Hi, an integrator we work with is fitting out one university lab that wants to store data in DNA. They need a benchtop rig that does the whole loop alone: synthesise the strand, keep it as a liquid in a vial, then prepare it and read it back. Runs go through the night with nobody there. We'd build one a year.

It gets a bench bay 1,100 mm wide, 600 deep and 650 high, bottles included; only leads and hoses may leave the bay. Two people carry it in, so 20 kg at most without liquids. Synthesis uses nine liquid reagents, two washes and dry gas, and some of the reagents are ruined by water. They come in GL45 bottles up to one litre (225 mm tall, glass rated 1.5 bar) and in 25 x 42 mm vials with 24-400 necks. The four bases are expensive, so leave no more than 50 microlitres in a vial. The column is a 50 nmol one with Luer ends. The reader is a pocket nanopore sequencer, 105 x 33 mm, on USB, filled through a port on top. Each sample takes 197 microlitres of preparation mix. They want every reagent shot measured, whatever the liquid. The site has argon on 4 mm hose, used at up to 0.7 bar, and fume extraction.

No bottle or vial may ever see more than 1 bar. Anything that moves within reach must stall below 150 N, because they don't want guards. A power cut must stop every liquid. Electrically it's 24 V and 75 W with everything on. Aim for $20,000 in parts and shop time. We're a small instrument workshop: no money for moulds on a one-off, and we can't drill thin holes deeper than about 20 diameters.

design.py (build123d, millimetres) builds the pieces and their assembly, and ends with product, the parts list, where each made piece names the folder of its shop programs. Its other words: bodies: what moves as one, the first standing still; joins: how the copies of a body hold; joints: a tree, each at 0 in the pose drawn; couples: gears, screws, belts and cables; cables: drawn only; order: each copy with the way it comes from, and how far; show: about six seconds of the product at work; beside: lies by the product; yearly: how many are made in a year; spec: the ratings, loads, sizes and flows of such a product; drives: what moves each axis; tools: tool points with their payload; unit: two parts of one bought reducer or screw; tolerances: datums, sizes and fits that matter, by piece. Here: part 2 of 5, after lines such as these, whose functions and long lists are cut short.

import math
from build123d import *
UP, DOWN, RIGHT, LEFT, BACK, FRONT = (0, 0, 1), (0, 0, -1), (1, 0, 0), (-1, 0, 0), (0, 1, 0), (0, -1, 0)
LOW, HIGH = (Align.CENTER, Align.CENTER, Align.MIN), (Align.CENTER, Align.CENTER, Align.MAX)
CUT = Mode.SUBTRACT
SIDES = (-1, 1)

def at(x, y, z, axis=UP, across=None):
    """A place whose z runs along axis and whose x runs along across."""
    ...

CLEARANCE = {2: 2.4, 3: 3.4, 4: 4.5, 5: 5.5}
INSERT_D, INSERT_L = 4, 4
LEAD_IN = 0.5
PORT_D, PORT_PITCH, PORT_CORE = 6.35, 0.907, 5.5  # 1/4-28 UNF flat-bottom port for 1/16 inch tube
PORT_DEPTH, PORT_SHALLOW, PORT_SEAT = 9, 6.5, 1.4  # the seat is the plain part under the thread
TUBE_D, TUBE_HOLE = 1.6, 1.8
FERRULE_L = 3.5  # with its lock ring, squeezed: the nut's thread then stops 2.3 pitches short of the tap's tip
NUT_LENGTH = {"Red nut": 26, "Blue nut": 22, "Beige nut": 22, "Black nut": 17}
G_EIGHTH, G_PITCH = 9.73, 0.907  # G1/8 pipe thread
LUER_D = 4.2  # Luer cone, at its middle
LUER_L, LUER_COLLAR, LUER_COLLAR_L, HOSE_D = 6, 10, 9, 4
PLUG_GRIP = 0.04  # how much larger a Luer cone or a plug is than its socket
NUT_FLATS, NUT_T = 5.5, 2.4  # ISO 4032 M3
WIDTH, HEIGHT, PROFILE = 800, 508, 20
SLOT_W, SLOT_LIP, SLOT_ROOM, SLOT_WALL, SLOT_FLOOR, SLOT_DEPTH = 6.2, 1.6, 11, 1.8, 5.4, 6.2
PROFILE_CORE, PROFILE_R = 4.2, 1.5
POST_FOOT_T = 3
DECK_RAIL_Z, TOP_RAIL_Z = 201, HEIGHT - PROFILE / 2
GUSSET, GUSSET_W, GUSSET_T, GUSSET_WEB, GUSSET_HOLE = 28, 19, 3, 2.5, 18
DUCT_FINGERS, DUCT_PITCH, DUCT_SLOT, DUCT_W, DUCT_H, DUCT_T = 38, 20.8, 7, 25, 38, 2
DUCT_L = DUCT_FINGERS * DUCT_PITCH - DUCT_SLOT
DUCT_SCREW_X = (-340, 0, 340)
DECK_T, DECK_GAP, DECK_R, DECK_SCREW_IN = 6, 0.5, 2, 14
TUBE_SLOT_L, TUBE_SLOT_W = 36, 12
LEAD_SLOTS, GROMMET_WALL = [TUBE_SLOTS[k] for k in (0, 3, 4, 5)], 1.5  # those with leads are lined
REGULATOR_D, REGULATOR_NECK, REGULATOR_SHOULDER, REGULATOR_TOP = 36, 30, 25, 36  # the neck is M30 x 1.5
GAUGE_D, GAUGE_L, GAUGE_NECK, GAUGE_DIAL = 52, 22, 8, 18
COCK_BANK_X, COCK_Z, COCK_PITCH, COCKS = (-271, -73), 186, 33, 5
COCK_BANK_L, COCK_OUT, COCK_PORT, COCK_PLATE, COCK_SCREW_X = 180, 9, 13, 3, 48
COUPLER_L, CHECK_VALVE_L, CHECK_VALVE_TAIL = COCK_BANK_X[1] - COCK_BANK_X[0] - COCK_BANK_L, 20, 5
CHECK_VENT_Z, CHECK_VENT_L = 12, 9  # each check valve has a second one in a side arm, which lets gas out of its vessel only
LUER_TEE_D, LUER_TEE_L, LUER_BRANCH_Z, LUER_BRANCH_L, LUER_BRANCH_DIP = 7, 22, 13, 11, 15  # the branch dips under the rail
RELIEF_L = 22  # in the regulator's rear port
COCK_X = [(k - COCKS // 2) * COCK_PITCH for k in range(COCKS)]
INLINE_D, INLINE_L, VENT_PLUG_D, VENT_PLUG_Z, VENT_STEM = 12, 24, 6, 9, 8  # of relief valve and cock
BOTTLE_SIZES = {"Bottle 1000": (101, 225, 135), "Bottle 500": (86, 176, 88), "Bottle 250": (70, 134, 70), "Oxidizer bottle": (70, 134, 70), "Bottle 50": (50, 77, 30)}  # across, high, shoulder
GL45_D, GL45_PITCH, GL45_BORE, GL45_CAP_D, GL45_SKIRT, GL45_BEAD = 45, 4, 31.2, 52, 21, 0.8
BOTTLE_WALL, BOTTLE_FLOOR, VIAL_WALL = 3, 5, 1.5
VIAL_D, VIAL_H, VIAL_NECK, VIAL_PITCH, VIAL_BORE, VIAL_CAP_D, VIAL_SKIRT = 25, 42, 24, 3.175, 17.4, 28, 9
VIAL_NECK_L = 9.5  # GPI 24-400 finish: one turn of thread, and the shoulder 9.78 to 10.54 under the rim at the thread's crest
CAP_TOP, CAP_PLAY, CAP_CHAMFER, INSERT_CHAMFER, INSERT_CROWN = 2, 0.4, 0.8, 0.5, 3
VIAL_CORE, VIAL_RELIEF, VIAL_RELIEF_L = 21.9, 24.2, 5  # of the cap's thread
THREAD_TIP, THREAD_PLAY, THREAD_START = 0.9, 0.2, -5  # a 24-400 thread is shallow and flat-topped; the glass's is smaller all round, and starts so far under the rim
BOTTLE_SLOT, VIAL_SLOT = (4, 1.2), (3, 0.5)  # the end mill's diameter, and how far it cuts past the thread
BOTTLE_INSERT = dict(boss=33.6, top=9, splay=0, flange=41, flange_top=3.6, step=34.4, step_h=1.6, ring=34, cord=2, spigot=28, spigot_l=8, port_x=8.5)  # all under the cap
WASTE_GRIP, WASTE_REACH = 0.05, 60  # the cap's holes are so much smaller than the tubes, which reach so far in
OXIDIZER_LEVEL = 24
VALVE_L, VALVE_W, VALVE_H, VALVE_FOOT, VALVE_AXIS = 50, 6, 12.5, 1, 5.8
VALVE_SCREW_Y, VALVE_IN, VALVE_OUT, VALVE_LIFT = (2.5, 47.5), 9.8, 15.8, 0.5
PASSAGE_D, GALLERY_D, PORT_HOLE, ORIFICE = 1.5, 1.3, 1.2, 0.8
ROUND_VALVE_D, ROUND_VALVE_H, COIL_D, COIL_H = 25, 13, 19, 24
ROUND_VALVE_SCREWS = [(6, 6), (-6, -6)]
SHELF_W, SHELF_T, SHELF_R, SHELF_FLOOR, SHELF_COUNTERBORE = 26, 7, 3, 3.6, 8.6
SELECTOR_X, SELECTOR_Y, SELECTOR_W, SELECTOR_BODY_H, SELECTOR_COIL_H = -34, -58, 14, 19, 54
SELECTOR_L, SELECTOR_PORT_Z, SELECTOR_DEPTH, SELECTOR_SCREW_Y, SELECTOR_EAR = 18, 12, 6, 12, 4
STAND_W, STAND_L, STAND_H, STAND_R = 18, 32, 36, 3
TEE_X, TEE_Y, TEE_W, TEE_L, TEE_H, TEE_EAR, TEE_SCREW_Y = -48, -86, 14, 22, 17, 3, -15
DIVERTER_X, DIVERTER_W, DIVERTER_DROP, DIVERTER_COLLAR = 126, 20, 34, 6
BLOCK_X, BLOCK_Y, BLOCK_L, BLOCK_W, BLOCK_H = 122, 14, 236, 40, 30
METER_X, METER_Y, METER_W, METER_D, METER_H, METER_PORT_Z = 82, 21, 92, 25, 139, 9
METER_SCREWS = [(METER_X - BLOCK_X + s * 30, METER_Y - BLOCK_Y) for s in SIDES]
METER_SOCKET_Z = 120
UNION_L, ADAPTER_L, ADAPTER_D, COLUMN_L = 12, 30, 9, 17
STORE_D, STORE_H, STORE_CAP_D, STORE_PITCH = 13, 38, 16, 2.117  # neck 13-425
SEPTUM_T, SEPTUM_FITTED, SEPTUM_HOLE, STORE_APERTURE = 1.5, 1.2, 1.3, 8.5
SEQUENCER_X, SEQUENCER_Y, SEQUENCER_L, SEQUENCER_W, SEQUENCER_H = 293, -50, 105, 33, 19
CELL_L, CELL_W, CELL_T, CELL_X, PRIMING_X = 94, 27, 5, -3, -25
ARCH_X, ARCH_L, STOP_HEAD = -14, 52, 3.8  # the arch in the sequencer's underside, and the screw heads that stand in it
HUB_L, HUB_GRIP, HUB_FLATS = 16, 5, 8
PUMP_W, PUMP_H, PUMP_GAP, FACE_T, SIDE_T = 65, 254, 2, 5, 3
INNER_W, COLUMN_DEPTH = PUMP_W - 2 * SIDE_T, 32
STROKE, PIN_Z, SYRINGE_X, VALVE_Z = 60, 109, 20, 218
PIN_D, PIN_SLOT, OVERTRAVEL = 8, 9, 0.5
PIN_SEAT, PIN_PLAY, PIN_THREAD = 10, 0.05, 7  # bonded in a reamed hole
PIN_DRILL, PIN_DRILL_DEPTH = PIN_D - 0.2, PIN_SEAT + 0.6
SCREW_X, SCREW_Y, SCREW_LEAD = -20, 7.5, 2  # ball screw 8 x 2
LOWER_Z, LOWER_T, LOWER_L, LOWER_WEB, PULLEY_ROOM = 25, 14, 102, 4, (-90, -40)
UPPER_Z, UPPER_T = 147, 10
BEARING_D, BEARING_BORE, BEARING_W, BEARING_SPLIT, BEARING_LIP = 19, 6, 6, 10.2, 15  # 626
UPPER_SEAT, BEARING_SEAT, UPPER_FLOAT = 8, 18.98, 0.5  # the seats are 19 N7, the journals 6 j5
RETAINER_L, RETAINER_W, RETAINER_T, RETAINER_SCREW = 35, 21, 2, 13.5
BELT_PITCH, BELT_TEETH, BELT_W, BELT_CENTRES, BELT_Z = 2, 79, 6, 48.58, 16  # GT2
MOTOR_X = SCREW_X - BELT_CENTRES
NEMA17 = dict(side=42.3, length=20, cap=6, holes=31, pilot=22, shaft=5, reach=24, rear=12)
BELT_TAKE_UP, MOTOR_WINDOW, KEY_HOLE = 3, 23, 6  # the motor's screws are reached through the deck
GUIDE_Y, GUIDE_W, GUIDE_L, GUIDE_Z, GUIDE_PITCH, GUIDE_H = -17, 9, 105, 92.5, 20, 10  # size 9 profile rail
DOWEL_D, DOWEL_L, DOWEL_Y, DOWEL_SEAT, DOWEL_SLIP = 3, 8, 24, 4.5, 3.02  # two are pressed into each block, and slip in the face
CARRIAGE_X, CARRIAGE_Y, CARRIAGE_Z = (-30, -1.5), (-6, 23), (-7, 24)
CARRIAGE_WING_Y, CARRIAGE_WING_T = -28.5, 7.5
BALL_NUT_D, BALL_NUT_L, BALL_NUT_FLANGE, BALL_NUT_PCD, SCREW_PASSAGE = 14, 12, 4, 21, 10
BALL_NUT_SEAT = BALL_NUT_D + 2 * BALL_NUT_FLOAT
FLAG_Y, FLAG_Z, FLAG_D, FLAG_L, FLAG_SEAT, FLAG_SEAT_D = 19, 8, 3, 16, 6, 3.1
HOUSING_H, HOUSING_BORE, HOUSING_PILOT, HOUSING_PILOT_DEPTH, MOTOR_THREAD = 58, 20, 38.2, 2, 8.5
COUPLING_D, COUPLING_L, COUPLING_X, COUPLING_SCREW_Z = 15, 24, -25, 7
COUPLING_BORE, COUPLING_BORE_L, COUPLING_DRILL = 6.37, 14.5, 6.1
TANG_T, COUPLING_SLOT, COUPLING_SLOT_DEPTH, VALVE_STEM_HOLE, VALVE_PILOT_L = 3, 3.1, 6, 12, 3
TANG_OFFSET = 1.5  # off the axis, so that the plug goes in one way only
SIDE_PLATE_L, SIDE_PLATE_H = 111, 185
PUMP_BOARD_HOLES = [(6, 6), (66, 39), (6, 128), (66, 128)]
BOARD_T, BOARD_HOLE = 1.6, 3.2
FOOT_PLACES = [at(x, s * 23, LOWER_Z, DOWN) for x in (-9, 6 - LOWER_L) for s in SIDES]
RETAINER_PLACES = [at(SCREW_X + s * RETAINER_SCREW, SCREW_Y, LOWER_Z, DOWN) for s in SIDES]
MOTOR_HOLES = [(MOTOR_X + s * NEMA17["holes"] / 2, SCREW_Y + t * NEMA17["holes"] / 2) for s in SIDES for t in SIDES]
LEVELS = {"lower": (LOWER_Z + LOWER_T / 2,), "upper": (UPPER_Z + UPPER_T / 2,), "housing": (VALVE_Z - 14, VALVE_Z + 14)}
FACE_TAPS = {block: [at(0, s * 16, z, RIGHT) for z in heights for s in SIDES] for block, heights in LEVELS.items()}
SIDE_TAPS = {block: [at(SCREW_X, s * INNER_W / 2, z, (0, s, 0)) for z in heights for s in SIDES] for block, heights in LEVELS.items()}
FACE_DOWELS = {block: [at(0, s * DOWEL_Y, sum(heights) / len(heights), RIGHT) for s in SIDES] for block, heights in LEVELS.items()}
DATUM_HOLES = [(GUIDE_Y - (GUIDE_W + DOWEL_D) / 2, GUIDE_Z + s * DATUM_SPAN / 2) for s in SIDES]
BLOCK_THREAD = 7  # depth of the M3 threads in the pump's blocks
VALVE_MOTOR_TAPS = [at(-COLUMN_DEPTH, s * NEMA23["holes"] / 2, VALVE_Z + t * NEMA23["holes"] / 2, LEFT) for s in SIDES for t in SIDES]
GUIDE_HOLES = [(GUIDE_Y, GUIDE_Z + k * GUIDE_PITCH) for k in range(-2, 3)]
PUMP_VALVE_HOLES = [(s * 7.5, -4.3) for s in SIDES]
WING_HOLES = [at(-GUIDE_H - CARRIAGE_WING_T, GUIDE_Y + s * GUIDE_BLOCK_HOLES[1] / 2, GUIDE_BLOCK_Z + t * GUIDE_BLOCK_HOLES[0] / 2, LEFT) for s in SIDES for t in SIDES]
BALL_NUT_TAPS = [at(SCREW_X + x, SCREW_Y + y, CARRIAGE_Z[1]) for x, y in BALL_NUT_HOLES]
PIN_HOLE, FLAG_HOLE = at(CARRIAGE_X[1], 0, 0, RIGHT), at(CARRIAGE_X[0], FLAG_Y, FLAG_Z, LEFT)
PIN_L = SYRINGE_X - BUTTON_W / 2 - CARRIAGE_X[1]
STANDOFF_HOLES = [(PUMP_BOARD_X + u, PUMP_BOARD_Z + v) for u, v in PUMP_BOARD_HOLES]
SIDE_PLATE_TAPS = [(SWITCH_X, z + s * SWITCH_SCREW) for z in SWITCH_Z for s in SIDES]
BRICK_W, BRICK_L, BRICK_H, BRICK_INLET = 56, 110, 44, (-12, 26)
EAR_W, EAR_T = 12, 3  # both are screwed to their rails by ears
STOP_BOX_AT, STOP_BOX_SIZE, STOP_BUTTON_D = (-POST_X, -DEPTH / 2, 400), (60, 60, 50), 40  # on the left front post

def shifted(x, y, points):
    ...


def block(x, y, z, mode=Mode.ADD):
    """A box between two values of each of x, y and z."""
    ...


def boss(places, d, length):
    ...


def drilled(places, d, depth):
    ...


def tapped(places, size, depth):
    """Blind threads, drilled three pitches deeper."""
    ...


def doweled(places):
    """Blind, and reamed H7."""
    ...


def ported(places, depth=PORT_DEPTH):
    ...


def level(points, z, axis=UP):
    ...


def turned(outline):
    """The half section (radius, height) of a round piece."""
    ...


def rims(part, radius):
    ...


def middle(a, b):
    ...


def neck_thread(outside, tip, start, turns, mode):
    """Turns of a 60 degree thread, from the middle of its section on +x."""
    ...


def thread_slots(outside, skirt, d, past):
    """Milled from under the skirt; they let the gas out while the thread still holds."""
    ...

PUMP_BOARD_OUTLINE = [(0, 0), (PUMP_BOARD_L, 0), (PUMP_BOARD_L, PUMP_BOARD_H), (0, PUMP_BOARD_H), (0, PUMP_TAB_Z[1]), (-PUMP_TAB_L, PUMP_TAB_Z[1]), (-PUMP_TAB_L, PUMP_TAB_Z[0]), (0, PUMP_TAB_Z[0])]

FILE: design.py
def make_pump_board():
    with BuildPart() as laminate:
        with BuildSketch():
            Polygon(*PUMP_BOARD_OUTLINE, align=None)
            with Locations(*PUMP_BOARD_HOLES):
                Circle(BOARD_HOLE / 2, mode=CUT)
        extrude(amount=BOARD_T)
    return laminate.part


# ================================================================ Syringe pump
FACE_HOLES = [(p.position.Y, p.position.Z) for places in FACE_TAPS.values() for p in places]
FACE_THREADS = GUIDE_HOLES + shifted(0, VALVE_Z, PUMP_VALVE_HOLES)
DOWEL_HOLES = [(p.position.Y, p.position.Z) for places in FACE_DOWELS.values() for p in places]
FACE_SLOT_L, FACE_SLOT_Z = STROKE + PIN_D + 2 * OVERTRAVEL, PIN_Z - STROKE / 2
FACE_COUNTERBORE, FACE_COUNTERBORE_DEPTH = 6, 2
SIDE_HOLES = [(SCREW_X, z) for heights in LEVELS.values() for z in heights]
SIDE_TOP = VALVE_Z + HOUSING_H / 2


def make_pump_face():
    with BuildPart() as face:
        with BuildSketch(Plane.YZ):
            with Locations((0, PUMP_GAP + PUMP_H / 2)):
                RectangleRounded(PUMP_W, PUMP_H, DECK_R)
            with Locations((0, FACE_SLOT_Z)):  # its ends are the carriage's stops
                SlotOverall(FACE_SLOT_L, PIN_SLOT, rotation=90, mode=CUT)
            for d, points in ((VALVE_STEM_HOLE, [(0, VALVE_Z)]), (CLEARANCE[3], FACE_HOLES), (3, FACE_THREADS), (DOWEL_SLIP, DOWEL_HOLES), (DOWEL_D, DATUM_HOLES)):
                with Locations(*points):
                    Circle(d / 2, mode=CUT)
        extrude(amount=FACE_T)
        drilled([at(FACE_T, y, z, RIGHT) for y, z in FACE_HOLES], FACE_COUNTERBORE, FACE_COUNTERBORE_DEPTH)
    return face.part


def make_pump_cover():
    with BuildPart() as cover:
        with BuildSketch():
            with Locations((-COLUMN_DEPTH / 2, (PUMP_GAP + SIDE_TOP) / 2)):
                RectangleRounded(COLUMN_DEPTH, SIDE_TOP - PUMP_GAP, 1)
            with Locations(*SIDE_HOLES):
                Circle(CLEARANCE[3] / 2, mode=CUT)
        extrude(amount=SIDE_T)
    return cover.part


def make_pump_side_plate():
    # Carries the board and the end switches
    with BuildPart() as side:
        with BuildSketch() as outline:
            Polygon((0, PUMP_GAP), (0, SIDE_TOP), (-COLUMN_DEPTH, SIDE_TOP), (-COLUMN_DEPTH, SIDE_PLATE_H), (-SIDE_PLATE_L, SIDE_PLATE_H), (-SIDE_PLATE_L, PUMP_GAP), align=None)
            fillet(outline.vertices(), DECK_R)
            for d, points in ((CLEARANCE[3], SIDE_HOLES + STANDOFF_HOLES), (3, SIDE_PLATE_TAPS)):
                with Locations(*points):
                    Circle(d / 2, mode=CUT)
        extrude(amount=SIDE_T)
    return side.part


def make_lower_plate():
    """Holds the screw's thrust bearings and, in slots that tighten the belt, its motor."""
    top = LOWER_Z + LOWER_T
    with BuildPart() as plate:
        block((-LOWER_L, 0), (-INNER_W / 2, INNER_W / 2), (LOWER_Z, top))
        block(PULLEY_ROOM, (-INNER_W / 2, INNER_W / 2), (LOWER_Z, top - LOWER_WEB), CUT)
        with BuildSketch(Plane.XY.offset(top)):
            with Locations((MOTOR_X, SCREW_Y)):
                SlotCenterToCenter(BELT_TAKE_UP, MOTOR_WINDOW)
            with Locations(*MOTOR_HOLES):
                SlotCenterToCenter(BELT_TAKE_UP, CLEARANCE[3])
            with Locations((SCREW_X, SCREW_Y)):
                Circle(BEARING_LIP / 2)
        extrude(amount=-LOWER_T, mode=CUT)
        drilled([at(SCREW_X, SCREW_Y, LOWER_Z, DOWN)], BEARING_SEAT, 2 * BEARING_W)
        chamfer(rims(plate, BEARING_SEAT / 2).sort_by(Axis.Z)[0], LEAD_IN)
        drilled(FOOT_PLACES, 4, LOWER_T)
        tapped(RETAINER_PLACES + FACE_TAPS["lower"] + SIDE_TAPS["lower"], 3, BLOCK_THREAD)
        doweled(FACE_DOWELS["lower"])
    return plate.part


def make_upper_plate():
    with BuildPart() as plate:
        block((-COLUMN_DEPTH, 0), (-INNER_W / 2, INNER_W / 2), (UPPER_Z, UPPER_Z + UPPER_T))
        seat = at(SCREW_X, SCREW_Y, UPPER_Z, DOWN)
        drilled([seat], BEARING_LIP, UPPER_T)
        drilled([seat], BEARING_SEAT, UPPER_SEAT)
        chamfer(rims(plate, BEARING_SEAT / 2).sort_by(Axis.Z)[0], LEAD_IN)
        tapped(FACE_TAPS["upper"] + SIDE_TAPS["upper"], 3, BLOCK_THREAD)
        doweled(FACE_DOWELS["upper"])
    return plate.part


def make_bearing_retainer():
    with BuildPart() as retainer:
        with BuildSketch():
            RectangleRounded(RETAINER_L, RETAINER_W, SHELF_R)
            Circle(BEARING_LIP / 2, mode=CUT)
            with GridLocations(2 * RETAINER_SCREW, 0, 2, 1):
                Circle(CLEARANCE[3] / 2, mode=CUT)
        extrude(amount=RETAINER_T)
    return retainer.part


def make_valve_housing():
    """Centres the valve's motor and hides its coupling."""
    with BuildPart() as housing:
        block((-COLUMN_DEPTH, 0), (-INNER_W / 2, INNER_W / 2), (VALVE_Z - HOUSING_H / 2, SIDE_TOP))
        seat = at(-COLUMN_DEPTH, 0, VALVE_Z, LEFT)
        drilled([seat], HOUSING_BORE, COLUMN_DEPTH)
        drilled([seat], HOUSING_PILOT, HOUSING_PILOT_DEPTH)  # NEMA 23 pilot
        chamfer(rims(housing, HOUSING_PILOT / 2).sort_by(Axis.X)[0], LEAD_IN)
        tapped(VALVE_MOTOR_TAPS, 4, MOTOR_THREAD)
        tapped(FACE_TAPS["housing"] + SIDE_TAPS["housing"], 3, BLOCK_THREAD)
        doweled(FACE_DOWELS["housing"])
    return housing.part


def make_carriage():
    """Joins the ball nut, the guide block and the plunger pin; z = 0 on the pin's axis."""
    with BuildPart() as carriage:
        block(CARRIAGE_X, CARRIAGE_Y, CARRIAGE_Z)
        block((-GUIDE_H - CARRIAGE_WING_T, -GUIDE_H), (CARRIAGE_WING_Y, CARRIAGE_Y[0]), CARRIAGE_Z)
        drilled(WING_HOLES, CLEARANCE[3], CARRIAGE_WING_T)
        seat = at(SCREW_X, SCREW_Y, CARRIAGE_Z[1])
        drilled([seat], SCREW_PASSAGE, CARRIAGE_Z[1] - CARRIAGE_Z[0])
        drilled([seat], BALL_NUT_SEAT, BALL_NUT_L + 1)
        chamfer(rims(carriage, BALL_NUT_SEAT / 2).sort_by(Axis.Z)[-1], LEAD_IN)
        tapped(BALL_NUT_TAPS, 3, BLOCK_THREAD)
        drilled([PIN_HOLE], PIN_DRILL, PIN_DRILL_DEPTH)
        drilled([PIN_HOLE], PIN_D, PIN_SEAT)
        chamfer(rims(carriage, PIN_D / 2).sort_by(Axis.X)[-1], LEAD_IN)
        drilled([FLAG_HOLE], FLAG_SEAT_D, FLAG_SEAT)
    return carriage.part


def make_plunger_pin():
    """Origin where it leaves the carriage."""
    with BuildPart() as pin:
        boss([at(0, 0, -PIN_SEAT)], PIN_D - PIN_PLAY, PIN_SEAT + PIN_L)
        chamfer(pin.edges().filter_by(GeomType.CIRCLE), LEAD_IN)
        tapped([at(0, 0, PIN_L)], 3, PIN_THREAD)
    return pin.part


def make_valve_coupling():
    """Set on the motor shaft's flat; its slot takes the tang of the valve's plug."""
    with BuildPart() as coupling:
        Cylinder(COUPLING_D / 2, COUPLING_L, align=LOW)
        chamfer(coupling.edges().filter_by(GeomType.CIRCLE), LEAD_IN)
        drilled([at(0, 0, 0, DOWN)], COUPLING_BORE, COUPLING_BORE_L)
        drilled([at(0, 0, 0, DOWN)], COUPLING_DRILL, COUPLING_BORE_L + 0.7)
        with Locations((0, TANG_OFFSET, COUPLING_L)):
            Box(COUPLING_D, COUPLING_SLOT, COUPLING_SLOT_DEPTH, align=HIGH, mode=CUT)
        drilled([at(COUPLING_D / 2, 0, COUPLING_SCREW_Z, RIGHT)], 4, COUPLING_D / 2)
    return coupling.part


# ================================================================ Bought: fasteners
CAP_HEADS = {2: (3.8, 1.5), 3: (5.5, 2.5), 4: (7, 3), 5: (8.5, 4)}  # ISO 4762: head, key
BUTTON_HEADS = {3: (5.7, 1.65, 2), 4: (7.6, 2.2, 2.5), 5: (9.5, 2.75, 3)}  # ISO 7380: head, height, key


def hexagon(flats, z0, z1, mode=Mode.ADD):
    with BuildSketch(Plane.XY.offset(z0)) as section:
        RegularPolygon(flats / 2, 6, major_radius=False)
    extrude(section.sketch, amount=z1 - z0, mode=mode)


def ribs(d, count, z0, z1, width=1.6):
    """Flutes round a cap or knob."""
    with Locations((0, 0, z0)):
        with PolarLocations(d / 2, count):
            Box(width, width, z1 - z0, align=LOW, mode=CUT)


def make_screw(standard):
    kind, size = standard.split(" M")
    d, length = map(int, size.split("x"))
    tip = [(0, -length), (0.38 * d, -length), (d / 2, 0.12 * d - length), (d / 2, 0)]
    with BuildPart() as screw:
        if kind == "ISO4762":
            head, key = CAP_HEADS[d]
            revolve(turned([*tip, (head / 2, 0), (head / 2, 0.9 * d), (0.45 * head, d), (0, d)]), Axis.Z)
            hexagon(key, 0.45 * d, d, CUT)
        elif kind == "ISO7380":
            head, high, key = BUTTON_HEADS[d]
            with BuildSketch(Plane.XZ):
                with BuildLine():
                    Polyline((0.2 * head, high), (0, high), *tip, (head / 2, 0), (head / 2, 0.15 * high))
                    RadiusArc((head / 2, 0.15 * high), (0.2 * head, high), -0.6 * head)
                make_face()
            revolve(axis=Axis.Z)
            hexagon(key, 0.4 * high, high, CUT)
        else:
            revolve(turned([*tip, (0, 0)]), Axis.Z)
            hexagon(d / 2, -0.4 * length, 0, CUT)
    return screw.part


def make_hammer_nut():
    """Origin under the slot's lips; the slot runs along x."""
    with BuildPart() as nut:
        with BuildSketch(Plane.YZ):
            Polygon((-5, 0), (-5, -2.1), (-4, -3.1), (4, -3.1), (5, -2.1), (5, 0), align=None)
        extrude(amount=2.9, both=True)
        Box(5.8, 5.8, 1.3, align=LOW)
        Hole(5 / 2)
    return nut.part


def make_gusset():
    """One leg lies along x, the other along z."""
    with BuildPart() as gusset:
        with BuildSketch(Plane.XZ):
            Polygon((0, 0), (GUSSET, 0), (GUSSET, GUSSET_T), (GUSSET_T, GUSSET), (0, GUSSET), align=None)
        extrude(amount=GUSSET_W / 2, both=True)
        block((GUSSET_T, GUSSET), (GUSSET_WEB - GUSSET_W / 2, GUSSET_W / 2 - GUSSET_WEB), (GUSSET_T, GUSSET), CUT)
        drilled([at(GUSSET_HOLE, 0, GUSSET_T), at(GUSSET_T, 0, GUSSET_HOLE, RIGHT)], 6, GUSSET_T)
    return gusset.part


def ring(outside, inside, length):
    with BuildPart() as sleeve:
        Cylinder(outside / 2, length, align=LOW)
        Hole(inside / 2)
    return sleeve.part


def make_o_ring(bore, cord):
    with BuildPart() as seal:
        Torus((bore + cord) / 2, cord / 2)
    return seal.part


STANDOFF_THREAD = 8


def make_standoff(size, flats, length, stud=0):
    with BuildPart() as standoff:
        Cylinder(0.59 * flats, length, align=LOW)
        chamfer(standoff.edges().filter_by(GeomType.CIRCLE), 0.08 * flats)
        with BuildSketch():
            RegularPolygon(flats / 2, 6, major_radius=False, rotation=30)
        extrude(amount=length, mode=Mode.INTERSECT)
        drilled([at(0, 0, length)], size, STANDOFF_THREAD)
        if stud:
            Cylinder(size / 2, stud, align=HIGH)
        else:
            drilled([at(0, 0, 0, DOWN)], size, STANDOFF_THREAD)
    return standoff.part


def make_lock_nut():
    with BuildPart() as nut:
        hexagon(10, 0, 3)
        revolve(turned([(3, 0), (5, 0), (5.8, 0.6), (5.8, 2.4), (5, 3), (3, 3)]), Axis.Z, mode=Mode.INTERSECT)
    return nut.part


def make_tie_nut():
    with BuildPart() as nut:
        hexagon(NUT_FLATS, 0, NUT_T)
        revolve(turned([(1.5, 0), (2.75, 0), (3.2, 0.3), (3.2, NUT_T - 0.3), (2.75, NUT_T), (1.5, NUT_T)]), Axis.Z, mode=Mode.INTERSECT)
    return nut.part


def make_tie_rod(length):
    with BuildPart() as rod:
        Cylinder(3 / 2, length, align=HIGH)
        chamfer(rod.edges().filter_by(GeomType.CIRCLE), 0.3)
    return rod.part


def make_heat_insert():
    with BuildPart() as insert:
        Cylinder(INSERT_D / 2, INSERT_L, align=HIGH)
        Hole(3 / 2)
    return insert.part


def make_pin(d, length):
    with BuildPart() as pin:
        Cylinder(d / 2, length, align=LOW)
        chamfer(pin.edges().filter_by(GeomType.CIRCLE), 0.3)
    return pin.part


def make_thumb_screw():
    with BuildPart() as screw:
        Cylinder(3 / 2, 16, align=HIGH)
        Cylinder(6 / 2, 3, align=LOW)
        boss([at(0, 0, 3)], 8, 5)
        ribs(8, 16, 3, 8, 0.6)
    return screw.part


def make_post_foot():
    """An end cap; a ribbed peg grips the profile's core, and four lugs stand in its slots."""
    with BuildPart() as foot:
        with BuildSketch():
            RectangleRounded(PROFILE, PROFILE, PROFILE_R)
        extrude(amount=-POST_FOOT_T)
        Cylinder((PROFILE_CORE + 2 * PLUG_GRIP) / 2, 6, align=LOW)
        with PolarLocations((PROFILE - SLOT_LIP) / 2, 4):
            Box(SLOT_LIP, SLOT_W - 0.4, POST_FOOT_T, align=LOW)
    return foot.part


def make_slot_grommet():
    with BuildPart() as grommet:
        for walls, z, high in ((2, -GROMMET_WALL, GROMMET_WALL), (1, 0, DECK_T), (2, DECK_T, GROMMET_WALL)):
            with BuildSketch(Plane.XY.offset(z)):
                SlotOverall(TUBE_SLOT_L + 2 * walls * GROMMET_WALL, TUBE_SLOT_W + 2 * walls * GROMMET_WALL)
                SlotOverall(TUBE_SLOT_L, TUBE_SLOT_W, mode=CUT)
            extrude(amount=high)
    return grommet.part


def make_cable_tie(wide, deep, tail):
    with BuildPart() as tie:
        with BuildSketch():
            RectangleRounded(wide + 2, deep + 2, 3)
            RectangleRounded(wide, deep, 2, mode=CUT)
        extrude(amount=3.6)
        block((-wide / 2 - 5, -wide / 2 - 1), (-2.5, 2.5), (-0.7, 4.3))
        block((-wide / 2 - tail, -wide / 2 - 5), (-0.5, 0.5), (0, 3.6))
    return tie.part


def make_duct():
    """Wide-finger wiring duct, without its cover."""
    with BuildPart() as duct:
        Box(DUCT_L, DUCT_W, DUCT_H, align=LOW)
        with Locations((0, 0, DUCT_T)):
            Box(DUCT_L, DUCT_W - 2 * DUCT_T, DUCT_H, align=LOW, mode=CUT)
        half = [(DUCT_SLOT / 2, 12), (DUCT_SLOT / 2, 29), (1.2, 31), (1.2, 33), (DUCT_SLOT / 2, 35), (DUCT_SLOT / 2, DUCT_H)]
        with BuildSketch(Plane.XZ):
            with GridLocations(DUCT_PITCH, 0, DUCT_FINGERS - 1, 1):
                Polygon(*half, *[(-x, z) for x, z in reversed(half)], align=None)
        extrude(amount=DUCT_W, both=True, mode=CUT)
        drilled([at(x, 0, DUCT_T) for x in DUCT_SCREW_X], CLEARANCE[5], DUCT_T)
    return duct.part


# ================================================================ Bought: gas
REGULATOR_PORTS = [at(x * REGULATOR_D / 2, y * REGULATOR_D / 2, 0, (x, y, 0)) for x, y in ((-1, 0), (1, 0), (0, -1), (0, 1))]


def make_regulator_body():
    with BuildPart() as body:
        revolve(turned([(0, -16), (12, -16), (17, -11), (17, 19), (19, 19), (19, REGULATOR_SHOULDER), (REGULATOR_NECK / 2, REGULATOR_SHOULDER), (REGULATOR_NECK / 2, REGULATOR_TOP), (0, REGULATOR_TOP)]), Axis.Z)
        boss([port * Pos(0, 0, -8) for port in REGULATOR_PORTS], 17, 8)
        drilled(REGULATOR_PORTS, G_EIGHTH, 9)
        drilled(REGULATOR_PORTS, 4, REGULATOR_D / 2)
        drilled([at(0, 0, REGULATOR_TOP)], 12, 14)
    return body.part


def make_regulator_knob():
    with BuildPart() as knob:
        Cylinder(14, 29, align=LOW)
        fillet(knob.edges().sort_by(Axis.Z)[-1], 3)
        ribs(28, 14, 7, 29, 2.2)
        Cylinder(6, 14, align=HIGH)
    return knob.part


def make_regulator_nut():
    with BuildPart() as nut:
        Cylinder(41 / 2, 7, align=LOW)
        ribs(41, 20, 1.5, 7, 2.4)
        Hole(REGULATOR_NECK / 2)
    return nut.part


def make_hose_fitting():
    with BuildPart() as fitting:
        hexagon(13, 0, 7)
        Cylinder(G_EIGHTH / 2, 6, align=HIGH)
        Cylinder(6, 16, align=LOW)
        Hole(1.25)
        drilled([at(0, 0, 16)], HOSE_D, 12)
    return fitting.part


def make_relief_valve():
    """Its poppet and spring are left out"""
    with BuildPart() as valve:
        hexagon(13, 0, 6)
        Cylinder(G_EIGHTH / 2, 6, align=HIGH)
        Cylinder(6, RELIEF_L, align=LOW)
        chamfer(valve.edges().sort_by(Axis.Z)[-1], 1)
        drilled([at(0, 0, -6, DOWN)], 4, 10)
        drilled([at(6, 0, 11, RIGHT)], 3, 12)
    return valve.part


def make_gauge_case():
    with BuildPart() as case:
        Cylinder(G_EIGHTH / 2, 8, align=HIGH)
        Box(11, 11, GAUGE_NECK, align=LOW)
        boss([at(0, 0, GAUGE_NECK)], GAUGE_D - 2, GAUGE_L)
        boss([at(0, 0, GAUGE_NECK + GAUGE_L - 7)], GAUGE_D, 7)
        fillet(rims(case, GAUGE_D / 2).sort_by(Axis.Z)[-1], 1.5)
        drilled([at(0, 0, GAUGE_NECK + GAUGE_L)], GAUGE_D - 6, GAUGE_L - GAUGE_DIAL + 1)
        drilled([at(0, 0, GAUGE_NECK + GAUGE_DIAL)], GAUGE_D - 4, 1)  # the dial's rim lies under the bezel
    return case.part


def make_gauge_dial():
    with BuildPart() as dial:
        Cylinder(GAUGE_D / 2 - 2, 1, align=HIGH)
        Hole(1)
        with BuildSketch():
            with PolarLocations(GAUGE_D / 2 - 6.5, 17, start_angle=-45, angular_range=270, endpoint=True):
                Rectangle(4, 0.6)
            with PolarLocations(GAUGE_D / 2 - 13, 12, start_angle=-33, angular_range=258, endpoint=True):  # the second scale
                Rectangle(2.5, 0.5)
        extrude(amount=-0.3, mode=CUT)
    return dial.part


def make_gauge_pointer():
    with BuildPart() as pointer:
        with BuildSketch(Plane.XY.offset(1)):
            Polygon((19, -0.3), (19, 0.3), (-11, 1.6), (-11, -1.6), align=None, rotation=225)
            Circle(2.8)
        extrude(amount=0.6)
        Cylinder(0.97, 2)
    return pointer.part


def make_stopcock_bank():
    """Five three-way stopcocks with female Luer ports and ends; y = 0 on the rail's face, z = 0 on the gas way."""
    screw_z = DECK_RAIL_Z - COCK_Z
    cocks = [at(x, -COCK_PLATE, 0, FRONT) for x in COCK_X]
    ports = [at(x, -COCK_OUT, -COCK_PORT) for x in COCK_X]
    ends = [at(s * COCK_BANK_L / 2, -COCK_OUT, 0, (-s, 0, 0)) for s in SIDES]
    with BuildPart() as bank:
        block((-69, 69), (-COCK_PLATE, 0), (5, screw_z + 7))
        block((-69, 69), (-COCK_OUT, -1), (0, 7))
        boss(ends[:1], 7, COCK_BANK_L)
        boss(cocks, 13, 13)
        boss(ports, 6.5, COCK_PORT)
        drilled([p * Pos(0, 0, 13) for p in cocks], 9, 11)
        drilled([ends[0] * Pos(0, 0, COCK_BANK_L)], 2, COCK_BANK_L)
        drilled([p * Pos(0, 0, COCK_PORT) for p in ports], 2, COCK_PORT)
        drilled([p * Rot(180, 0, 0) for p in ports + ends], LUER_D, LUER_L)
        drilled([at(s * COCK_SCREW_X, -COCK_PLATE, screw_z, FRONT) for s in SIDES], CLEARANCE[5], COCK_PLATE)
    return bank.part


def luer_cone(place):
    boss([place], LUER_D + PLUG_GRIP, LUER_L)


def make_luer_fitting(tube, length=LUER_COLLAR_L):
    """Male Luer lock under z = 0; its other end, or a tail beyond the collar, grips a tube of that diameter."""
    with BuildPart() as fitting:
        Cylinder(LUER_COLLAR / 2, LUER_COLLAR_L, align=LOW)
        ribs(LUER_COLLAR, 8, 0, LUER_COLLAR_L, 0.8)
        Cylinder(CHECK_VALVE_TAIL / 2, length, align=LOW)
        luer_cone(at(0, 0, 0, DOWN))
        drilled([at(0, 0, length)], tube, LUER_L)
        Hole(0.3 * tube)
    return fitting.part


CHECK_VENT = at(0, CHECK_VENT_L, CHECK_VENT_Z, BACK)
LUER_TEE_PORTS = [at(0, 0, LUER_TEE_L), at(LUER_BRANCH_L, 0, LUER_BRANCH_Z, RIGHT)]


def make_check_valve():
    """Gas comes in by the Luer cone, and goes to the vessel by the tail; what comes back leaves by the side arm. The two duckbills are left out"""
    with BuildPart() as valve:
        add(make_luer_fitting(TUBE_D, CHECK_VALVE_L))
        boss([CHECK_VENT * Pos(0, 0, 1 - CHECK_VENT_L)], CHECK_VALVE_TAIL - 1, CHECK_VENT_L - 1)
        drilled([CHECK_VENT], TUBE_D, LUER_L)
        drilled([CHECK_VENT], ORIFICE, CHECK_VENT_L)
    return valve.part


def make_luer_tee():
    with BuildPart() as tee:
        Cylinder(LUER_COLLAR / 2, LUER_COLLAR_L, align=LOW)
        ribs(LUER_COLLAR, 8, 0, LUER_COLLAR_L, 0.8)
        Cylinder(LUER_TEE_D / 2, LUER_TEE_L, align=LOW)
        boss([at(0, 0, LUER_BRANCH_Z, RIGHT)], LUER_TEE_D - 0.5, LUER_BRANCH_L)
        luer_cone(at(0, 0, 0, DOWN))
        drilled(LUER_TEE_PORTS, LUER_D, LUER_L)
        drilled(LUER_TEE_PORTS[1:], PASSAGE_D, LUER_BRANCH_L)
        Hole(1)
    return tee.part


INLINE_PORT, VENT_PLUG = at(0, 0, INLINE_L), at(0, 0, VENT_PLUG_Z, FRONT, UP)


def inline_body():
    """A valve that screws into a 1/4-28 port, and offers another."""
    Cylinder(INLINE_D / 2, INLINE_L, align=LOW)
    port_stud()
    ported([INLINE_PORT], PORT_SHALLOW)
    Hole(PASSAGE_D / 2)


def make_vent_relief():
    """Its poppet and spring are left out"""
    with BuildPart() as valve:
        inline_body()
        ribs(INLINE_D, 12, 0, INLINE_L / 3, 0.8)
    return valve.part


def make_vent_cock():
    with BuildPart() as cock:
        inline_body()
        boss([VENT_PLUG * Pos(0, 0, VENT_PLUG_D / 2)], VENT_PLUG_D + 4, VENT_STEM - VENT_PLUG_D / 2)
        drilled([VENT_PLUG * Pos(0, 0, VENT_STEM)], VENT_PLUG_D, VENT_STEM + VENT_PLUG_D / 2)
    return cock.part


def make_vent_plug():
    """Origin on the gas way; it is shut while its handle lies across."""
    with BuildPart() as plug:
        boss([at(0, 0, -VENT_PLUG_D / 2)], VENT_PLUG_D, VENT_STEM + VENT_PLUG_D / 2)
        with BuildSketch(Plane.XY.offset(VENT_STEM)):
            Circle(VENT_PLUG_D / 2 + 1)
            SlotOverall(18, 4, rotation=90)
        extrude(amount=5)
        drilled([at(0, VENT_PLUG_D / 2, 0, BACK)], PASSAGE_D, VENT_PLUG_D)
    return plug.part

def make_luer_coupler():
    with BuildPart() as coupler:
        Cylinder(LUER_COLLAR / 2, COUPLER_L, align=LOW)
        ribs(LUER_COLLAR, 8, 0, COUPLER_L, 0.8)
        luer_cone(at(0, 0, 0, DOWN))
        luer_cone(at(0, 0, COUPLER_L))
        Hole(1)
    return coupler.part


def make_stopcock_plug():
    """Origin on the gas way; the long lever points at the side that is shut."""
    with BuildPart() as plug:
        boss([at(0, 0, -4)], 9, 11)
        with BuildSketch(Plane.XY.offset(7)):
            Circle(6.5)
            SlotOverall(21, 3.4)
            with Locations((0, 3)):
                SlotOverall(26, 4.4, rotation=90)
        extrude(amount=5)
        drilled([at(0, 0, 12)], 7, 2.5)
        drilled([at(4.5, 0, 0, RIGHT)], 2, 9)
        drilled([at(0, -4.5, 0, FRONT)], 2, 4.5)
    return plug.part


# ================================================================ Bought: glass, caps and tube fittings
def bottle_shoulder(d, high, shoulder, wall):
    """From the neck down to the straight side."""
    neck, r, top = 20 - wall, d / 2 - wall, high - 32
    return [(neck, top), (neck, top - 0.3 * (top - shoulder)), (r, shoulder + 0.45 * (top - shoulder)), (r, shoulder)]


def make_bottle(name):
    d, high, shoulder = BOTTLE_SIZES[name]
    r, wall, heel = d / 2, BOTTLE_WALL, d / 9
    inner_heel = heel + BOTTLE_FLOOR - wall
    outside, inside = (bottle_shoulder(d, high, shoulder, w) for w in (0, wall))
    with BuildPart() as bottle:
        with BuildSketch(Plane.XZ):
            with BuildLine():
                Polyline((r - heel, 0), (0, 0), (0, BOTTLE_FLOOR), (r - heel, BOTTLE_FLOOR))
                RadiusArc((r - heel, BOTTLE_FLOOR), (r - wall, inner_heel), wall - heel)
                Line((r - wall, inner_heel), inside[-1])
                Bezier(*inside)
                Polyline(inside[0], (GL45_BORE / 2, high - 26), (GL45_BORE / 2, high), (GL45_D / 2, high), (GL45_D / 2, high - 18), (20, high - 19), (20, high - 24), (23, high - 25), (23, high - 28), (20, high - 30), outside[0])
                Bezier(*outside)
                Line(outside[-1], (r, heel))
                RadiusArc((r, heel), (r - heel, 0), heel)
            make_face()
        revolve(axis=Axis.Z)
    return bottle.part


def make_oxidizer():
    d = BOTTLE_SIZES["Oxidizer bottle"][0]
    with BuildPart() as liquid:
        Cylinder(d / 2 - BOTTLE_WALL - 0.05, OXIDIZER_LEVEL - BOTTLE_FLOOR, align=LOW)
        fillet(liquid.edges().sort_by(Axis.Z)[0], d / 9 - BOTTLE_WALL)
    return liquid.part


def screw_cap(d, thread, skirt, roof, flutes, holes, bead=0):
    """Origin on the rim that it is screwed onto; its holes are given by their diameter."""
    with BuildPart() as cap:
        boss([at(0, 0, -skirt)], d, skirt + roof + CAP_TOP)
        fillet(cap.edges().sort_by(Axis.Z)[-1], 1.2)
        ribs(d, flutes, 0.15 * skirt - skirt, roof + CAP_TOP, d / 32)
        if bead:
            boss([at(0, 0, -skirt)], d + 2 * bead, 0.15 * skirt)
        drilled([at(0, 0, -skirt, DOWN)], thread, skirt + roof)
        for hole_d, points in holes.items():
            drilled(level(points, roof + CAP_TOP), hole_d, CAP_TOP)
    return cap.part


WASTE_HOLES, EXHAUST_HOLE = [(-9, -4), (0, -2), (9, 2), (-8, 6)], (1, 9)  # diverter, drain, bleed and vent, and the hose
STORE_TUBES = [*((s * 2.2, t * 2.2) for s in SIDES for t in SIDES), (0, 0)]  # drain, pick-up, inlet, pump and bleed
MIX_TUBES = [(s * 2, 0) for s in SIDES]  # pump and vent


def make_bottle_cap():
    with BuildPart() as cap:
        add(screw_cap(GL45_CAP_D, GL45_D, GL45_SKIRT, BOTTLE_INSERT["flange_top"], 40, {BOTTLE_INSERT["boss"] + CAP_PLAY: [(0, 0)]}, GL45_BEAD))
        thread_slots(GL45_D, GL45_SKIRT, *BOTTLE_SLOT)
    return cap.part


def make_waste_cap():
    return screw_cap(GL45_CAP_D + 2, GL45_D, GL45_SKIRT + 3, 0, 40, {TUBE_D - WASTE_GRIP: WASTE_HOLES, HOSE_D - WASTE_GRIP: [EXHAUST_HOLE]})


def make_storage_cap():
    return screw_cap(STORE_CAP_D, STORE_D, 7, SEPTUM_FITTED, 24, {STORE_APERTURE: [(0, 0)]})


def make_septum(holes):
    """Pierced smaller than the tubes, which it seals and holds at their heights."""
    with BuildPart() as septum:
        Cylinder(STORE_D / 2 - 0.2, SEPTUM_T, align=LOW)
        drilled(level(holes, SEPTUM_T), SEPTUM_HOLE, SEPTUM_T)
    return septum.part


def make_vial():
    """Its thread's underside bears on the cap's."""
    r, bore, neck = VIAL_D / 2, VIAL_BORE / 2, (VIAL_CORE - THREAD_PLAY) / 2
    shoulder = VIAL_H - VIAL_NECK_L
    with BuildPart() as vial:
        revolve(turned([(0, 0), (r - 1, 0), (r, 1), (r, shoulder - 1), (neck, shoulder), (neck, VIAL_H), (bore, VIAL_H), (bore, shoulder - 1), (r - VIAL_WALL, shoulder - 2.5), (r - VIAL_WALL, VIAL_WALL), (0, VIAL_WALL)]), Axis.Z)
        neck_thread(VIAL_NECK - THREAD_PLAY, THREAD_TIP - THREAD_PLAY / 2, VIAL_H + THREAD_START - THREAD_PLAY / 2, 1, Mode.ADD)
    return vial.part


def make_storage_vial():
    """Its bore tapers to a point, where the last microlitres stay."""
    r = STORE_D / 2
    with BuildPart() as vial:
        revolve(turned([(0, 0), (r, 0), (r, STORE_H - 10), (r - 1, STORE_H - 9), (r - 1, STORE_H - 7), (r, STORE_H - 6), (r, STORE_H), (r - 2, STORE_H), (r - 2, 16), (1.2, 4), (0, 3.5)]), Axis.Z)
    return vial.part


def make_tube_nut(name):
    """A flangeless nut with its ferrule and lock ring; origin at the ferrule's face."""
    length = NUT_LENGTH[name]
    head = max(length - 12, PORT_DEPTH + 1)
    with BuildPart() as nut:
        revolve(turned([(TUBE_HOLE / 2, FERRULE_L), (TUBE_D / 2, FERRULE_L), (TUBE_D / 2, 0), (2.5, 0), (2.5, FERRULE_L), (PORT_D / 2, FERRULE_L), (PORT_D / 2, head), (4.2, head + 1), (4.2, length - 0.6), (3.6, length), (TUBE_HOLE / 2, length)]), Axis.Z)
        ribs(8.4, 10, head + 1, length, 0.8)
    return nut.part


def port_stud():
    """The male end of a 1/4-28 adapter, which stands PORT_DEPTH under z = 0."""
    Cylinder(2.5, PORT_DEPTH, align=HIGH)
    Cylinder(PORT_D / 2, PORT_DEPTH - FERRULE_L, align=HIGH)


def make_outlet_union():
    with BuildPart() as union:
        hexagon(11, 0, UNION_L)
        port_stud()
        ported([at(0, 0, UNION_L)])
        Hole(0.5)
    return union.part


def make_column_adapter():
    with BuildPart() as adapter:
        Cylinder(ADAPTER_D / 2, ADAPTER_L, align=LOW)
        ribs(ADAPTER_D, 10, 0, 10, 0.8)
        port_stud()
        drilled([at(0, 0, ADAPTER_L)], LUER_D, LUER_L)
        Hole(0.5)
    return adapter.part


def make_synthesis_column():
    with BuildPart() as column:
        luer_cone(at(0, 0, 0, DOWN))
        revolve(turned([(0, 0), (5, 0), (5, 3), (3.5, 3), (3.5, 10), (5, 10), (5, 13), (3, 13), (3, COLUMN_L), (0, COLUMN_L)]), Axis.Z)
        drilled([at(0, 0, COLUMN_L)], LUER_D, LUER_L)
        Hole(TUBE_HOLE / 2)
    return column.part


def make_needle_hub():
    """z points away from the needle, whose end is the origin; a spanner holds its flats while the nut is tightened."""
    with BuildPart() as hub:
        revolve(turned([(0, -HUB_GRIP), (1.8, -HUB_GRIP), (3.8, 2), (0, 2)]), Axis.Z)
        hexagon(HUB_FLATS, 2, HUB_L - HUB_GRIP)
        ported([at(0, 0, HUB_L - HUB_GRIP)])
        drilled([at(0, 0, 0)], TUBE_D + 0.06, HUB_GRIP)
        Hole(ORIFICE / 2)
    return hub.part


TEE_PORTS = [at(0, 0, TEE_H), at(0, TEE_L / 2, TEE_H - 11, BACK), at(TEE_W / 2, 0, TEE_H - 11, RIGHT)]


def make_gas_tee():
    with BuildPart() as tee:
        Box(TEE_W, TEE_L, TEE_H, align=LOW)
        chamfer(tee.edges().filter_by(Axis.Z), 1.5)
        block((-5, 5), (TEE_SCREW_Y - 4, 0), (0, TEE_EAR))
        drilled([at(0, TEE_SCREW_Y, TEE_EAR)], CLEARANCE[3], TEE_EAR)
        ported(TEE_PORTS, PORT_SHALLOW)
        drilled(TEE_PORTS, 1, 11)
    return tee.part


# ================================================================ Bought: solenoid valves
def make_reagent_valve():
    """Runs along y from its port end; the ports lie in the underside."""
    w = VALVE_W / 2
    with BuildPart() as valve:
        block((-w, w), (0, VALVE_L), (0, VALVE_FOOT))
        block((-w, w), (5.5, 20.5), (0, 8.3))
        fillet(valve.edges().filter_by(Axis.X).group_by(Axis.Z)[-1].sort_by(Axis.Y)[0], 3)
        block((-w, w), (20.5, 44), (0, VALVE_H))
        block((-w, w), (22.5, 42), (9.5, VALVE_H - 1), CUT)
        drilled([at(0, y, VALVE_FOOT) for y in VALVE_SCREW_Y], CLEARANCE[2], VALVE_FOOT)
        drilled([at(0, y, 0, DOWN) for y in (VALVE_IN, VALVE_OUT)], ORIFICE, VALVE_AXIS)
        rear = [at(0, 44, VALVE_AXIS, BACK)]
        drilled(rear, 3.06, 31)
        drilled(rear, ORIFICE, 44 - VALVE_IN + ORIFICE / 2)
    return valve.part


def armature(d, length):
    """Origin where its poppet shuts on the seat."""
    with BuildPart() as core:
        Cylinder(0.8, 5, align=LOW)
        boss([at(0, 0, 5)], d, length - 5)
    return core.part


def armature_room(seat, d, length):
    drilled([seat * Pos(0, 0, length + 1)], d + 0.06, length + 1)


ROUND_PORTS = [at(0, s * ROUND_VALVE_D / 2, ROUND_VALVE_H / 2, (0, s, 0)) for s in SIDES]
ROUND_SEAT, CORE_D, CORE_L = 9, 6, 22


def make_isolation_body():
    with BuildPart() as body:
        Cylinder(ROUND_VALVE_D / 2, ROUND_VALVE_H, align=LOW)
        ported(ROUND_PORTS, PORT_SHALLOW)
        drilled(ROUND_PORTS[:1], 1, ROUND_VALVE_D / 2 + 0.5)
        drilled(ROUND_PORTS[1:], 1, ROUND_VALVE_D / 2 - 1.8)
        drilled(level([(0, 0), (0, 2.3)], ROUND_SEAT), 1, ROUND_SEAT - ROUND_VALVE_H / 2)
        armature_room(at(0, 0, ROUND_SEAT), CORE_D, CORE_L)
        drilled(level(ROUND_VALVE_SCREWS, 0, DOWN), 3, 8)
    return body.part


def make_isolation_coil():
    with BuildPart() as coil:
        Cylinder(COIL_D / 2, COIL_H, align=LOW)
        chamfer(coil.edges().sort_by(Axis.Z)[-1], 1)
        with BuildSketch(Plane.XY.offset(COIL_H - 3.5)):  # the end cap's seam
            Circle(COIL_D / 2)
            Circle(COIL_D / 2 - 0.4, mode=CUT)
        extrude(amount=0.5, mode=CUT)
        armature_room(at(0, 0, ROUND_SEAT - ROUND_VALVE_H), CORE_D, CORE_L)
    return coil.part


SELECTOR_PORTS = [at(-SELECTOR_W / 2, 0, SELECTOR_PORT_Z, LEFT), at(SELECTOR_W / 2, 0, SELECTOR_PORT_Z, RIGHT), at(0, SELECTOR_L / 2, SELECTOR_PORT_Z, BACK)]
SELECTOR_SEAT = 16


def make_selector_body():
    with BuildPart() as body:
        Box(SELECTOR_W, SELECTOR_L, SELECTOR_BODY_H, align=LOW)
        Box(SELECTOR_W, STAND_L, SELECTOR_EAR, align=LOW)
        drilled([at(0, s * SELECTOR_SCREW_Y, SELECTOR_EAR) for s in SIDES], CLEARANCE[3], SELECTOR_EAR)
        ported(SELECTOR_PORTS, SELECTOR_DEPTH)
        drilled(SELECTOR_PORTS, 1, SELECTOR_L / 2)
        drilled([at(0, 0, SELECTOR_SEAT)], 1, SELECTOR_SEAT - SELECTOR_PORT_Z)
        armature_room(at(0, 0, SELECTOR_SEAT), CORE_D, CORE_L)
    return body.part


def make_selector_coil():
    with BuildPart() as coil:
        Box(SELECTOR_W, SELECTOR_L, SELECTOR_COIL_H, align=LOW)
        fillet(coil.edges().filter_by(Axis.Z), 1.5)
        drilled([at(s * 4, -SELECTOR_L / 2, z, FRONT) for s in SIDES for z in (5, 10)], 1.4, 1)
        armature_room(at(0, 0, SELECTOR_SEAT - SELECTOR_BODY_H), CORE_D, CORE_L)
    return coil.part


DIVERTER_PORTS = [at(0, 0, 14), *(Pos(s * 14, 0, 10.5) * Rot(0, s * math.degrees(math.atan2(7, 10)), 0) for s in SIDES)]


def make_diverter_head():
    with BuildPart() as head:
        with BuildSketch(Plane.XZ):
            Polygon((-19, 0), (19, 0), (19, 7), (9, 14), (-9, 14), (-19, 7), align=None)
        extrude(amount=DIVERTER_W / 2 - 1, both=True)
        ported(DIVERTER_PORTS, PORT_SHALLOW)
        drilled(DIVERTER_PORTS, 1, 10)
        drilled([at(11, 0, 3, RIGHT)], 1, 22)
        armature_room(at(0, 0, 2, DOWN), CORE_D, CORE_L)
    return head.part


def make_diverter_coil():
    """Hangs under z = 0; its collar lies on the saddle."""
    with BuildPart() as coil:
        Box(DIVERTER_W, DIVERTER_W, DIVERTER_COLLAR + DIVERTER_DROP, align=HIGH)
        fillet(coil.edges().filter_by(Axis.Z), 2)
        Box(DIVERTER_W + 8, DIVERTER_W - 2, DIVERTER_COLLAR, align=HIGH)
        armature_room(at(0, 0, 2, DOWN), CORE_D, CORE_L)
    return coil.part


# ================================================================ Bought: instruments and plugs
def d_shell(place, mode=Mode.ADD):
    """The shell of a nine-pole D connector, which stands 6 along the place's z."""
    with BuildSketch(Plane(place)) as shell:
        Polygon((-4.2, -8.5), (4.2, -7), (4.2, 7), (-4.2, 8.5), align=None)
        fillet(shell.vertices(), 2.5)
        if mode is CUT:
            offset(amount=-PLUG_GRIP / 2)
    extrude(shell.sketch, amount=6, mode=mode)


def make_flow_meter():
    inlet, socket = at(-METER_W / 2, 0, METER_PORT_Z, LEFT), at(-METER_W / 2, 0, METER_SOCKET_Z, LEFT)
    with BuildPart() as meter:
        Box(METER_W, METER_D, METER_H, align=LOW)
        fillet(meter.edges().filter_by(Axis.Y).group_by(Axis.Z)[-1], 2)
        boss([inlet], 6, 14)
        boss([inlet * Pos(0, 0, 6)], 9, 7)
        block((-METER_W / 2 - 2, 0), (-6.5, 6.5), (METER_SOCKET_Z - 16, METER_SOCKET_Z + 16))
        d_shell(socket * Pos(0, 0, 2))
        outlet = at(METER_W / 2, 0, METER_PORT_Z, RIGHT)
        ported([outlet])
        drilled([outlet], 1, METER_W + 14)
        drilled([at(x + BLOCK_X - METER_X, 0, 0, DOWN) for x, _ in METER_SCREWS], 4, 7)
        drilled([at(-32, -METER_D / 2, 7, FRONT)], 3, 0.6)
    return meter.part


def make_meter_splitter():
    """Parts supply from data; plugs on at x = 0 and offers a socket to -x."""
    with BuildPart() as splitter:
        block((-32, 0), (-8, 8), (-16.5, 16.5))
        chamfer(splitter.edges().filter_by(Axis.Y), 3)
        boss([at(-19, 0, 16)], 11, 9)
        for x in (-23, -19, -15, -11):
            block((x, x + 1.5), (-8, -7.4), (-11, 11), CUT)
        d_shell(at(0, 0, 0, LEFT), CUT)
        d_shell(at(-32, 0, 0, LEFT))
    return splitter.part


def make_d_plug():
    """Plugs on at x = 0; the cable leaves toward -x."""
    with BuildPart() as plug:
        with BuildSketch(Plane.XZ):
            Polygon((0, -16), (0, 16), (-9, 16), (-11, 10), (-34, 9), (-34, -9), (-11, -10), (-9, -16), align=None)
        extrude(amount=7.5, both=True)
        boss([at(-9, 0, s * 12.5, LEFT) for s in SIDES], 4, 31)
        boss([at(-34, 0, 0, LEFT)], 8, 10)
        for s in SIDES:  # the hood's finger recess, and the screw of its cable clamp
            block((-32, -16), (s * 6.7, s * 7.5), (-6.5, 6.5), CUT)
            boss([at(-28, s * 6.7, 0, (0, s, 0))], 4.5, 0.8)
        d_shell(at(0, 0, 0, LEFT), CUT)
    return plug.part


def make_host_adapter():
    """Takes the D plug at x = 0, and offers USB toward +x."""
    with BuildPart() as adapter:
        block((0, 36), (-7.5, 7.5), (-11, 11))
        fillet(adapter.edges().filter_by(Axis.X), 3)
        block((0, 8), (-7.5, 7.5), (-16, 16))
        block((36, 46), (-2.25, 2.25), (-6, 6))
        d_shell(at(0, 0, 0, LEFT))
    return adapter.part


def make_sequencer():
    """Without its lid, which the loading fixture replaces."""
    with BuildPart() as case:
        with BuildSketch():
            RectangleRounded(SEQUENCER_L, SEQUENCER_W, 5)
        extrude(amount=SEQUENCER_H)
        with Locations((ARCH_X, 0)):
            Box(ARCH_L, SEQUENCER_W, 3, align=LOW, mode=CUT)
        for s in SIDES:
            with BuildSketch(Plane.XZ.offset(s * (SEQUENCER_W / 2 - 0.75))):
                with Locations((0, 10)), GridLocations(3.5, 0, 24, 1):
                    SlotOverall(6, 1.5, rotation=65)
            extrude(amount=0.75, both=True, mode=CUT)
        end, top = CELL_X + CELL_L / 2, SEQUENCER_H + CELL_T
        block((end, end + 1), (-9, 9), (SEQUENCER_H, top + 0.6))  # the flow cell's clip
        block((end - 14, end), (-9, 9), (top, top + 0.6))
        boss([at(SEQUENCER_L / 2 - 2, 8, SEQUENCER_H, FRONT)], 5, 16)  # the lid's hinge
        block((-SEQUENCER_L / 2, 7 - SEQUENCER_L / 2), (-6, 6), (10, 12), CUT)
    return case.part


def make_flow_cell():
    with BuildPart() as cell:
        with BuildSketch():
            RectangleRounded(CELL_L, CELL_W, 4)
        extrude(amount=CELL_T)
        with BuildSketch(Plane.XY.offset(CELL_T)):
            with Locations((-37, 0)), GridLocations(4, 0, 4, 1):  # waste channel
                SlotOverall(20, 2, rotation=90)
            with Locations((20, 0)):  # sensor window
                RectangleRounded(20, 7, 2)
        extrude(amount=-0.6, mode=CUT)
        with BuildSketch(Plane.XY.offset(CELL_T)):  # cover of the sample port
            SlotOverall(16, 8)
        extrude(amount=1.2)
        drilled([at(PRIMING_X - CELL_X, 0, CELL_T)], TUBE_D, 3)
    return cell.part


def make_usb_plug():
    with BuildPart() as plug:
        block((-24, 0), (-8, 8), (-4.5, 4.5))
        fillet(plug.edges().filter_by(Axis.X), 3)
        block((0, 7), (-6, 6), (-1 - PLUG_GRIP / 2, 1 + PLUG_GRIP / 2))
        boss([at(-24, 0, 0, LEFT)], 6.5, 7)
    return plug.part


def make_optical_eye():
    """A 3 mm lamp or phototransistor, on its flange."""
    with BuildPart() as eye:
        Cylinder(1.5, 5.2, align=LOW)
        fillet(eye.edges().sort_by(Axis.Z)[-1], 1.4)
        Cylinder(1.9, 1, align=LOW)
    return eye.part


def terminal_block(ways, pitch, deep, high, ear=0):
    """Screws on top, wires from -y; ears lengthen its front half."""
    with BuildPart() as terminal:
        Box(ways * pitch + 1, deep, high, align=LOW)
        if ear:
            with Locations((0, -deep / 4)):
                Box(ways * pitch + 1 + 2 * ear, deep / 2, high - 2, align=LOW)
        chamfer(terminal.edges().filter_by(Axis.X).group_by(Axis.Z)[-1], 1.5)
        row = [(k - (ways - 1) / 2) * pitch for k in range(ways)]
        drilled([at(x, 0, high) for x in row], 0.75 * pitch, 2)
        drilled([at(x, -deep / 2, high - 6, FRONT) for x in row], 0.65 * pitch, 4)
    return terminal.part


def cased(x, y, z, corner):
    with BuildPart() as case:
        Box(x, y, z, align=LOW)
        fillet(case.edges(), corner)
    return case.part


def eared(size, corner, ears):
    """A case on z = 0, with a strip that reaches out to two screws."""
    with BuildPart() as case:
        Box(*size, align=LOW)
        fillet(case.edges(), corner)
        with BuildSketch():
            SlotCenterPoint(middle(*ears), ears[1], EAR_W)
            with Locations(*ears):
                Circle(CLEARANCE[5] / 2, mode=CUT)
        extrude(amount=EAR_T)
    return case.part


def make_stop_button():
    """Origin on its box's face; latch and contacts are left out"""
    with BuildPart() as button:
        Cylinder(STOP_BUTTON_D / 4, 10, align=LOW)
        boss([at(0, 0, 10)], STOP_BUTTON_D, 14)
        fillet(button.edges().sort_by(Axis.Z)[-1], 4)
    return button.part


BRICK_SOCKET = at(BRICK_INLET[0], -BRICK_L / 2, BRICK_INLET[1], FRONT)


def make_power_adapter():
    """The mains cord ends inside its moulded boot."""
    with BuildPart() as adapter:
        Box(BRICK_W, BRICK_L, BRICK_H, align=LOW)
        fillet(adapter.edges(), 9)
        boss([BRICK_SOCKET], 10, 8)
        drilled([BRICK_SOCKET * Pos(0, 0, 8)], 5, 24)
    return adapter.part


def make_mains_plug():
    with BuildPart() as plug:
        Box(30, 22, 16, align=LOW)
        fillet(plug.edges(), 3)
        for s in SIDES:
            block((-31, -14), (s * 6.35 - 0.75, s * 6.35 + 0.75), (5, 11))
        drilled([at(15, 0, 8, RIGHT)], 5, 18)
    return plug.part


# ================================================================ Bought: the pump's drive, valve and syringe
WHEEL_D, WHEEL_GAP = 32, 5  # code wheel, and its distance from the motor


def make_stepper(size):
    """The flange's face lies on z = 0, the body under it."""
    holes = [(s * size["holes"] / 2, t * size["holes"] / 2) for s in SIDES for t in SIDES]
    with BuildPart() as motor:
        Box(size["side"], size["side"], size["length"], align=HIGH)
        chamfer(motor.edges().filter_by(Axis.Z), 4 if size is NEMA17 else 2)
        Cylinder(size["pilot"] / 2, 1.6, align=LOW)
        for z in (-size["cap"], size["cap"] - size["length"]):  # the end caps' seams
            with BuildSketch(Plane.XY.offset(z)):
                Rectangle(size["side"], size["side"])
                Rectangle(size["side"] - 1, size["side"] - 1, mode=CUT)
            extrude(amount=0.6, mode=CUT)
        if size is NEMA17:
            drilled(level(holes, 0), 3, 4.5)
        else:
            drilled(level(holes, 0), 5.1, 5)
            with BuildSketch(Plane.XY.offset(-5)):
                with Locations(*[(1.2 * x, 1.2 * y) for x, y in holes]):
                    RectangleRounded(19, 19, 4.8)
            extrude(amount=-size["length"], mode=CUT)
        Hole(size["shaft"] / 2 + 0.03)
    return motor.part


def make_stepper_shaft(size):
    """With a flat toward +x, and the code wheel on its rear end."""
    rear = -size["length"]
    with BuildPart() as shaft:
        boss([at(0, 0, rear - size["rear"])], size["shaft"], size["length"] + size["rear"] + size["reach"])
        block((size["shaft"] / 2 - 0.5, size["shaft"]), (-4, 4), (size["reach"] - 15, size["reach"]), CUT)
        boss([at(0, 0, rear - WHEEL_GAP, DOWN)], WHEEL_D, 0.8)
        boss([at(0, 0, rear - 1, DOWN)], 13, 9)
    return shaft.part


def make_encoder_reader():
    """On the motor's rear face, astride the code wheel."""
    with BuildPart() as reader:
        block((WHEEL_D / 2 - 4, WHEEL_D / 2 + 5), (-8, 8), (-10, 0))
        block((0, WHEEL_D / 2 + 0.5), (-8, 8), (-WHEEL_GAP - 1.6, 0.8 - WHEEL_GAP), CUT)
    return reader.part


def pitch_radius(teeth):
    return teeth * BELT_PITCH / (2 * math.pi)
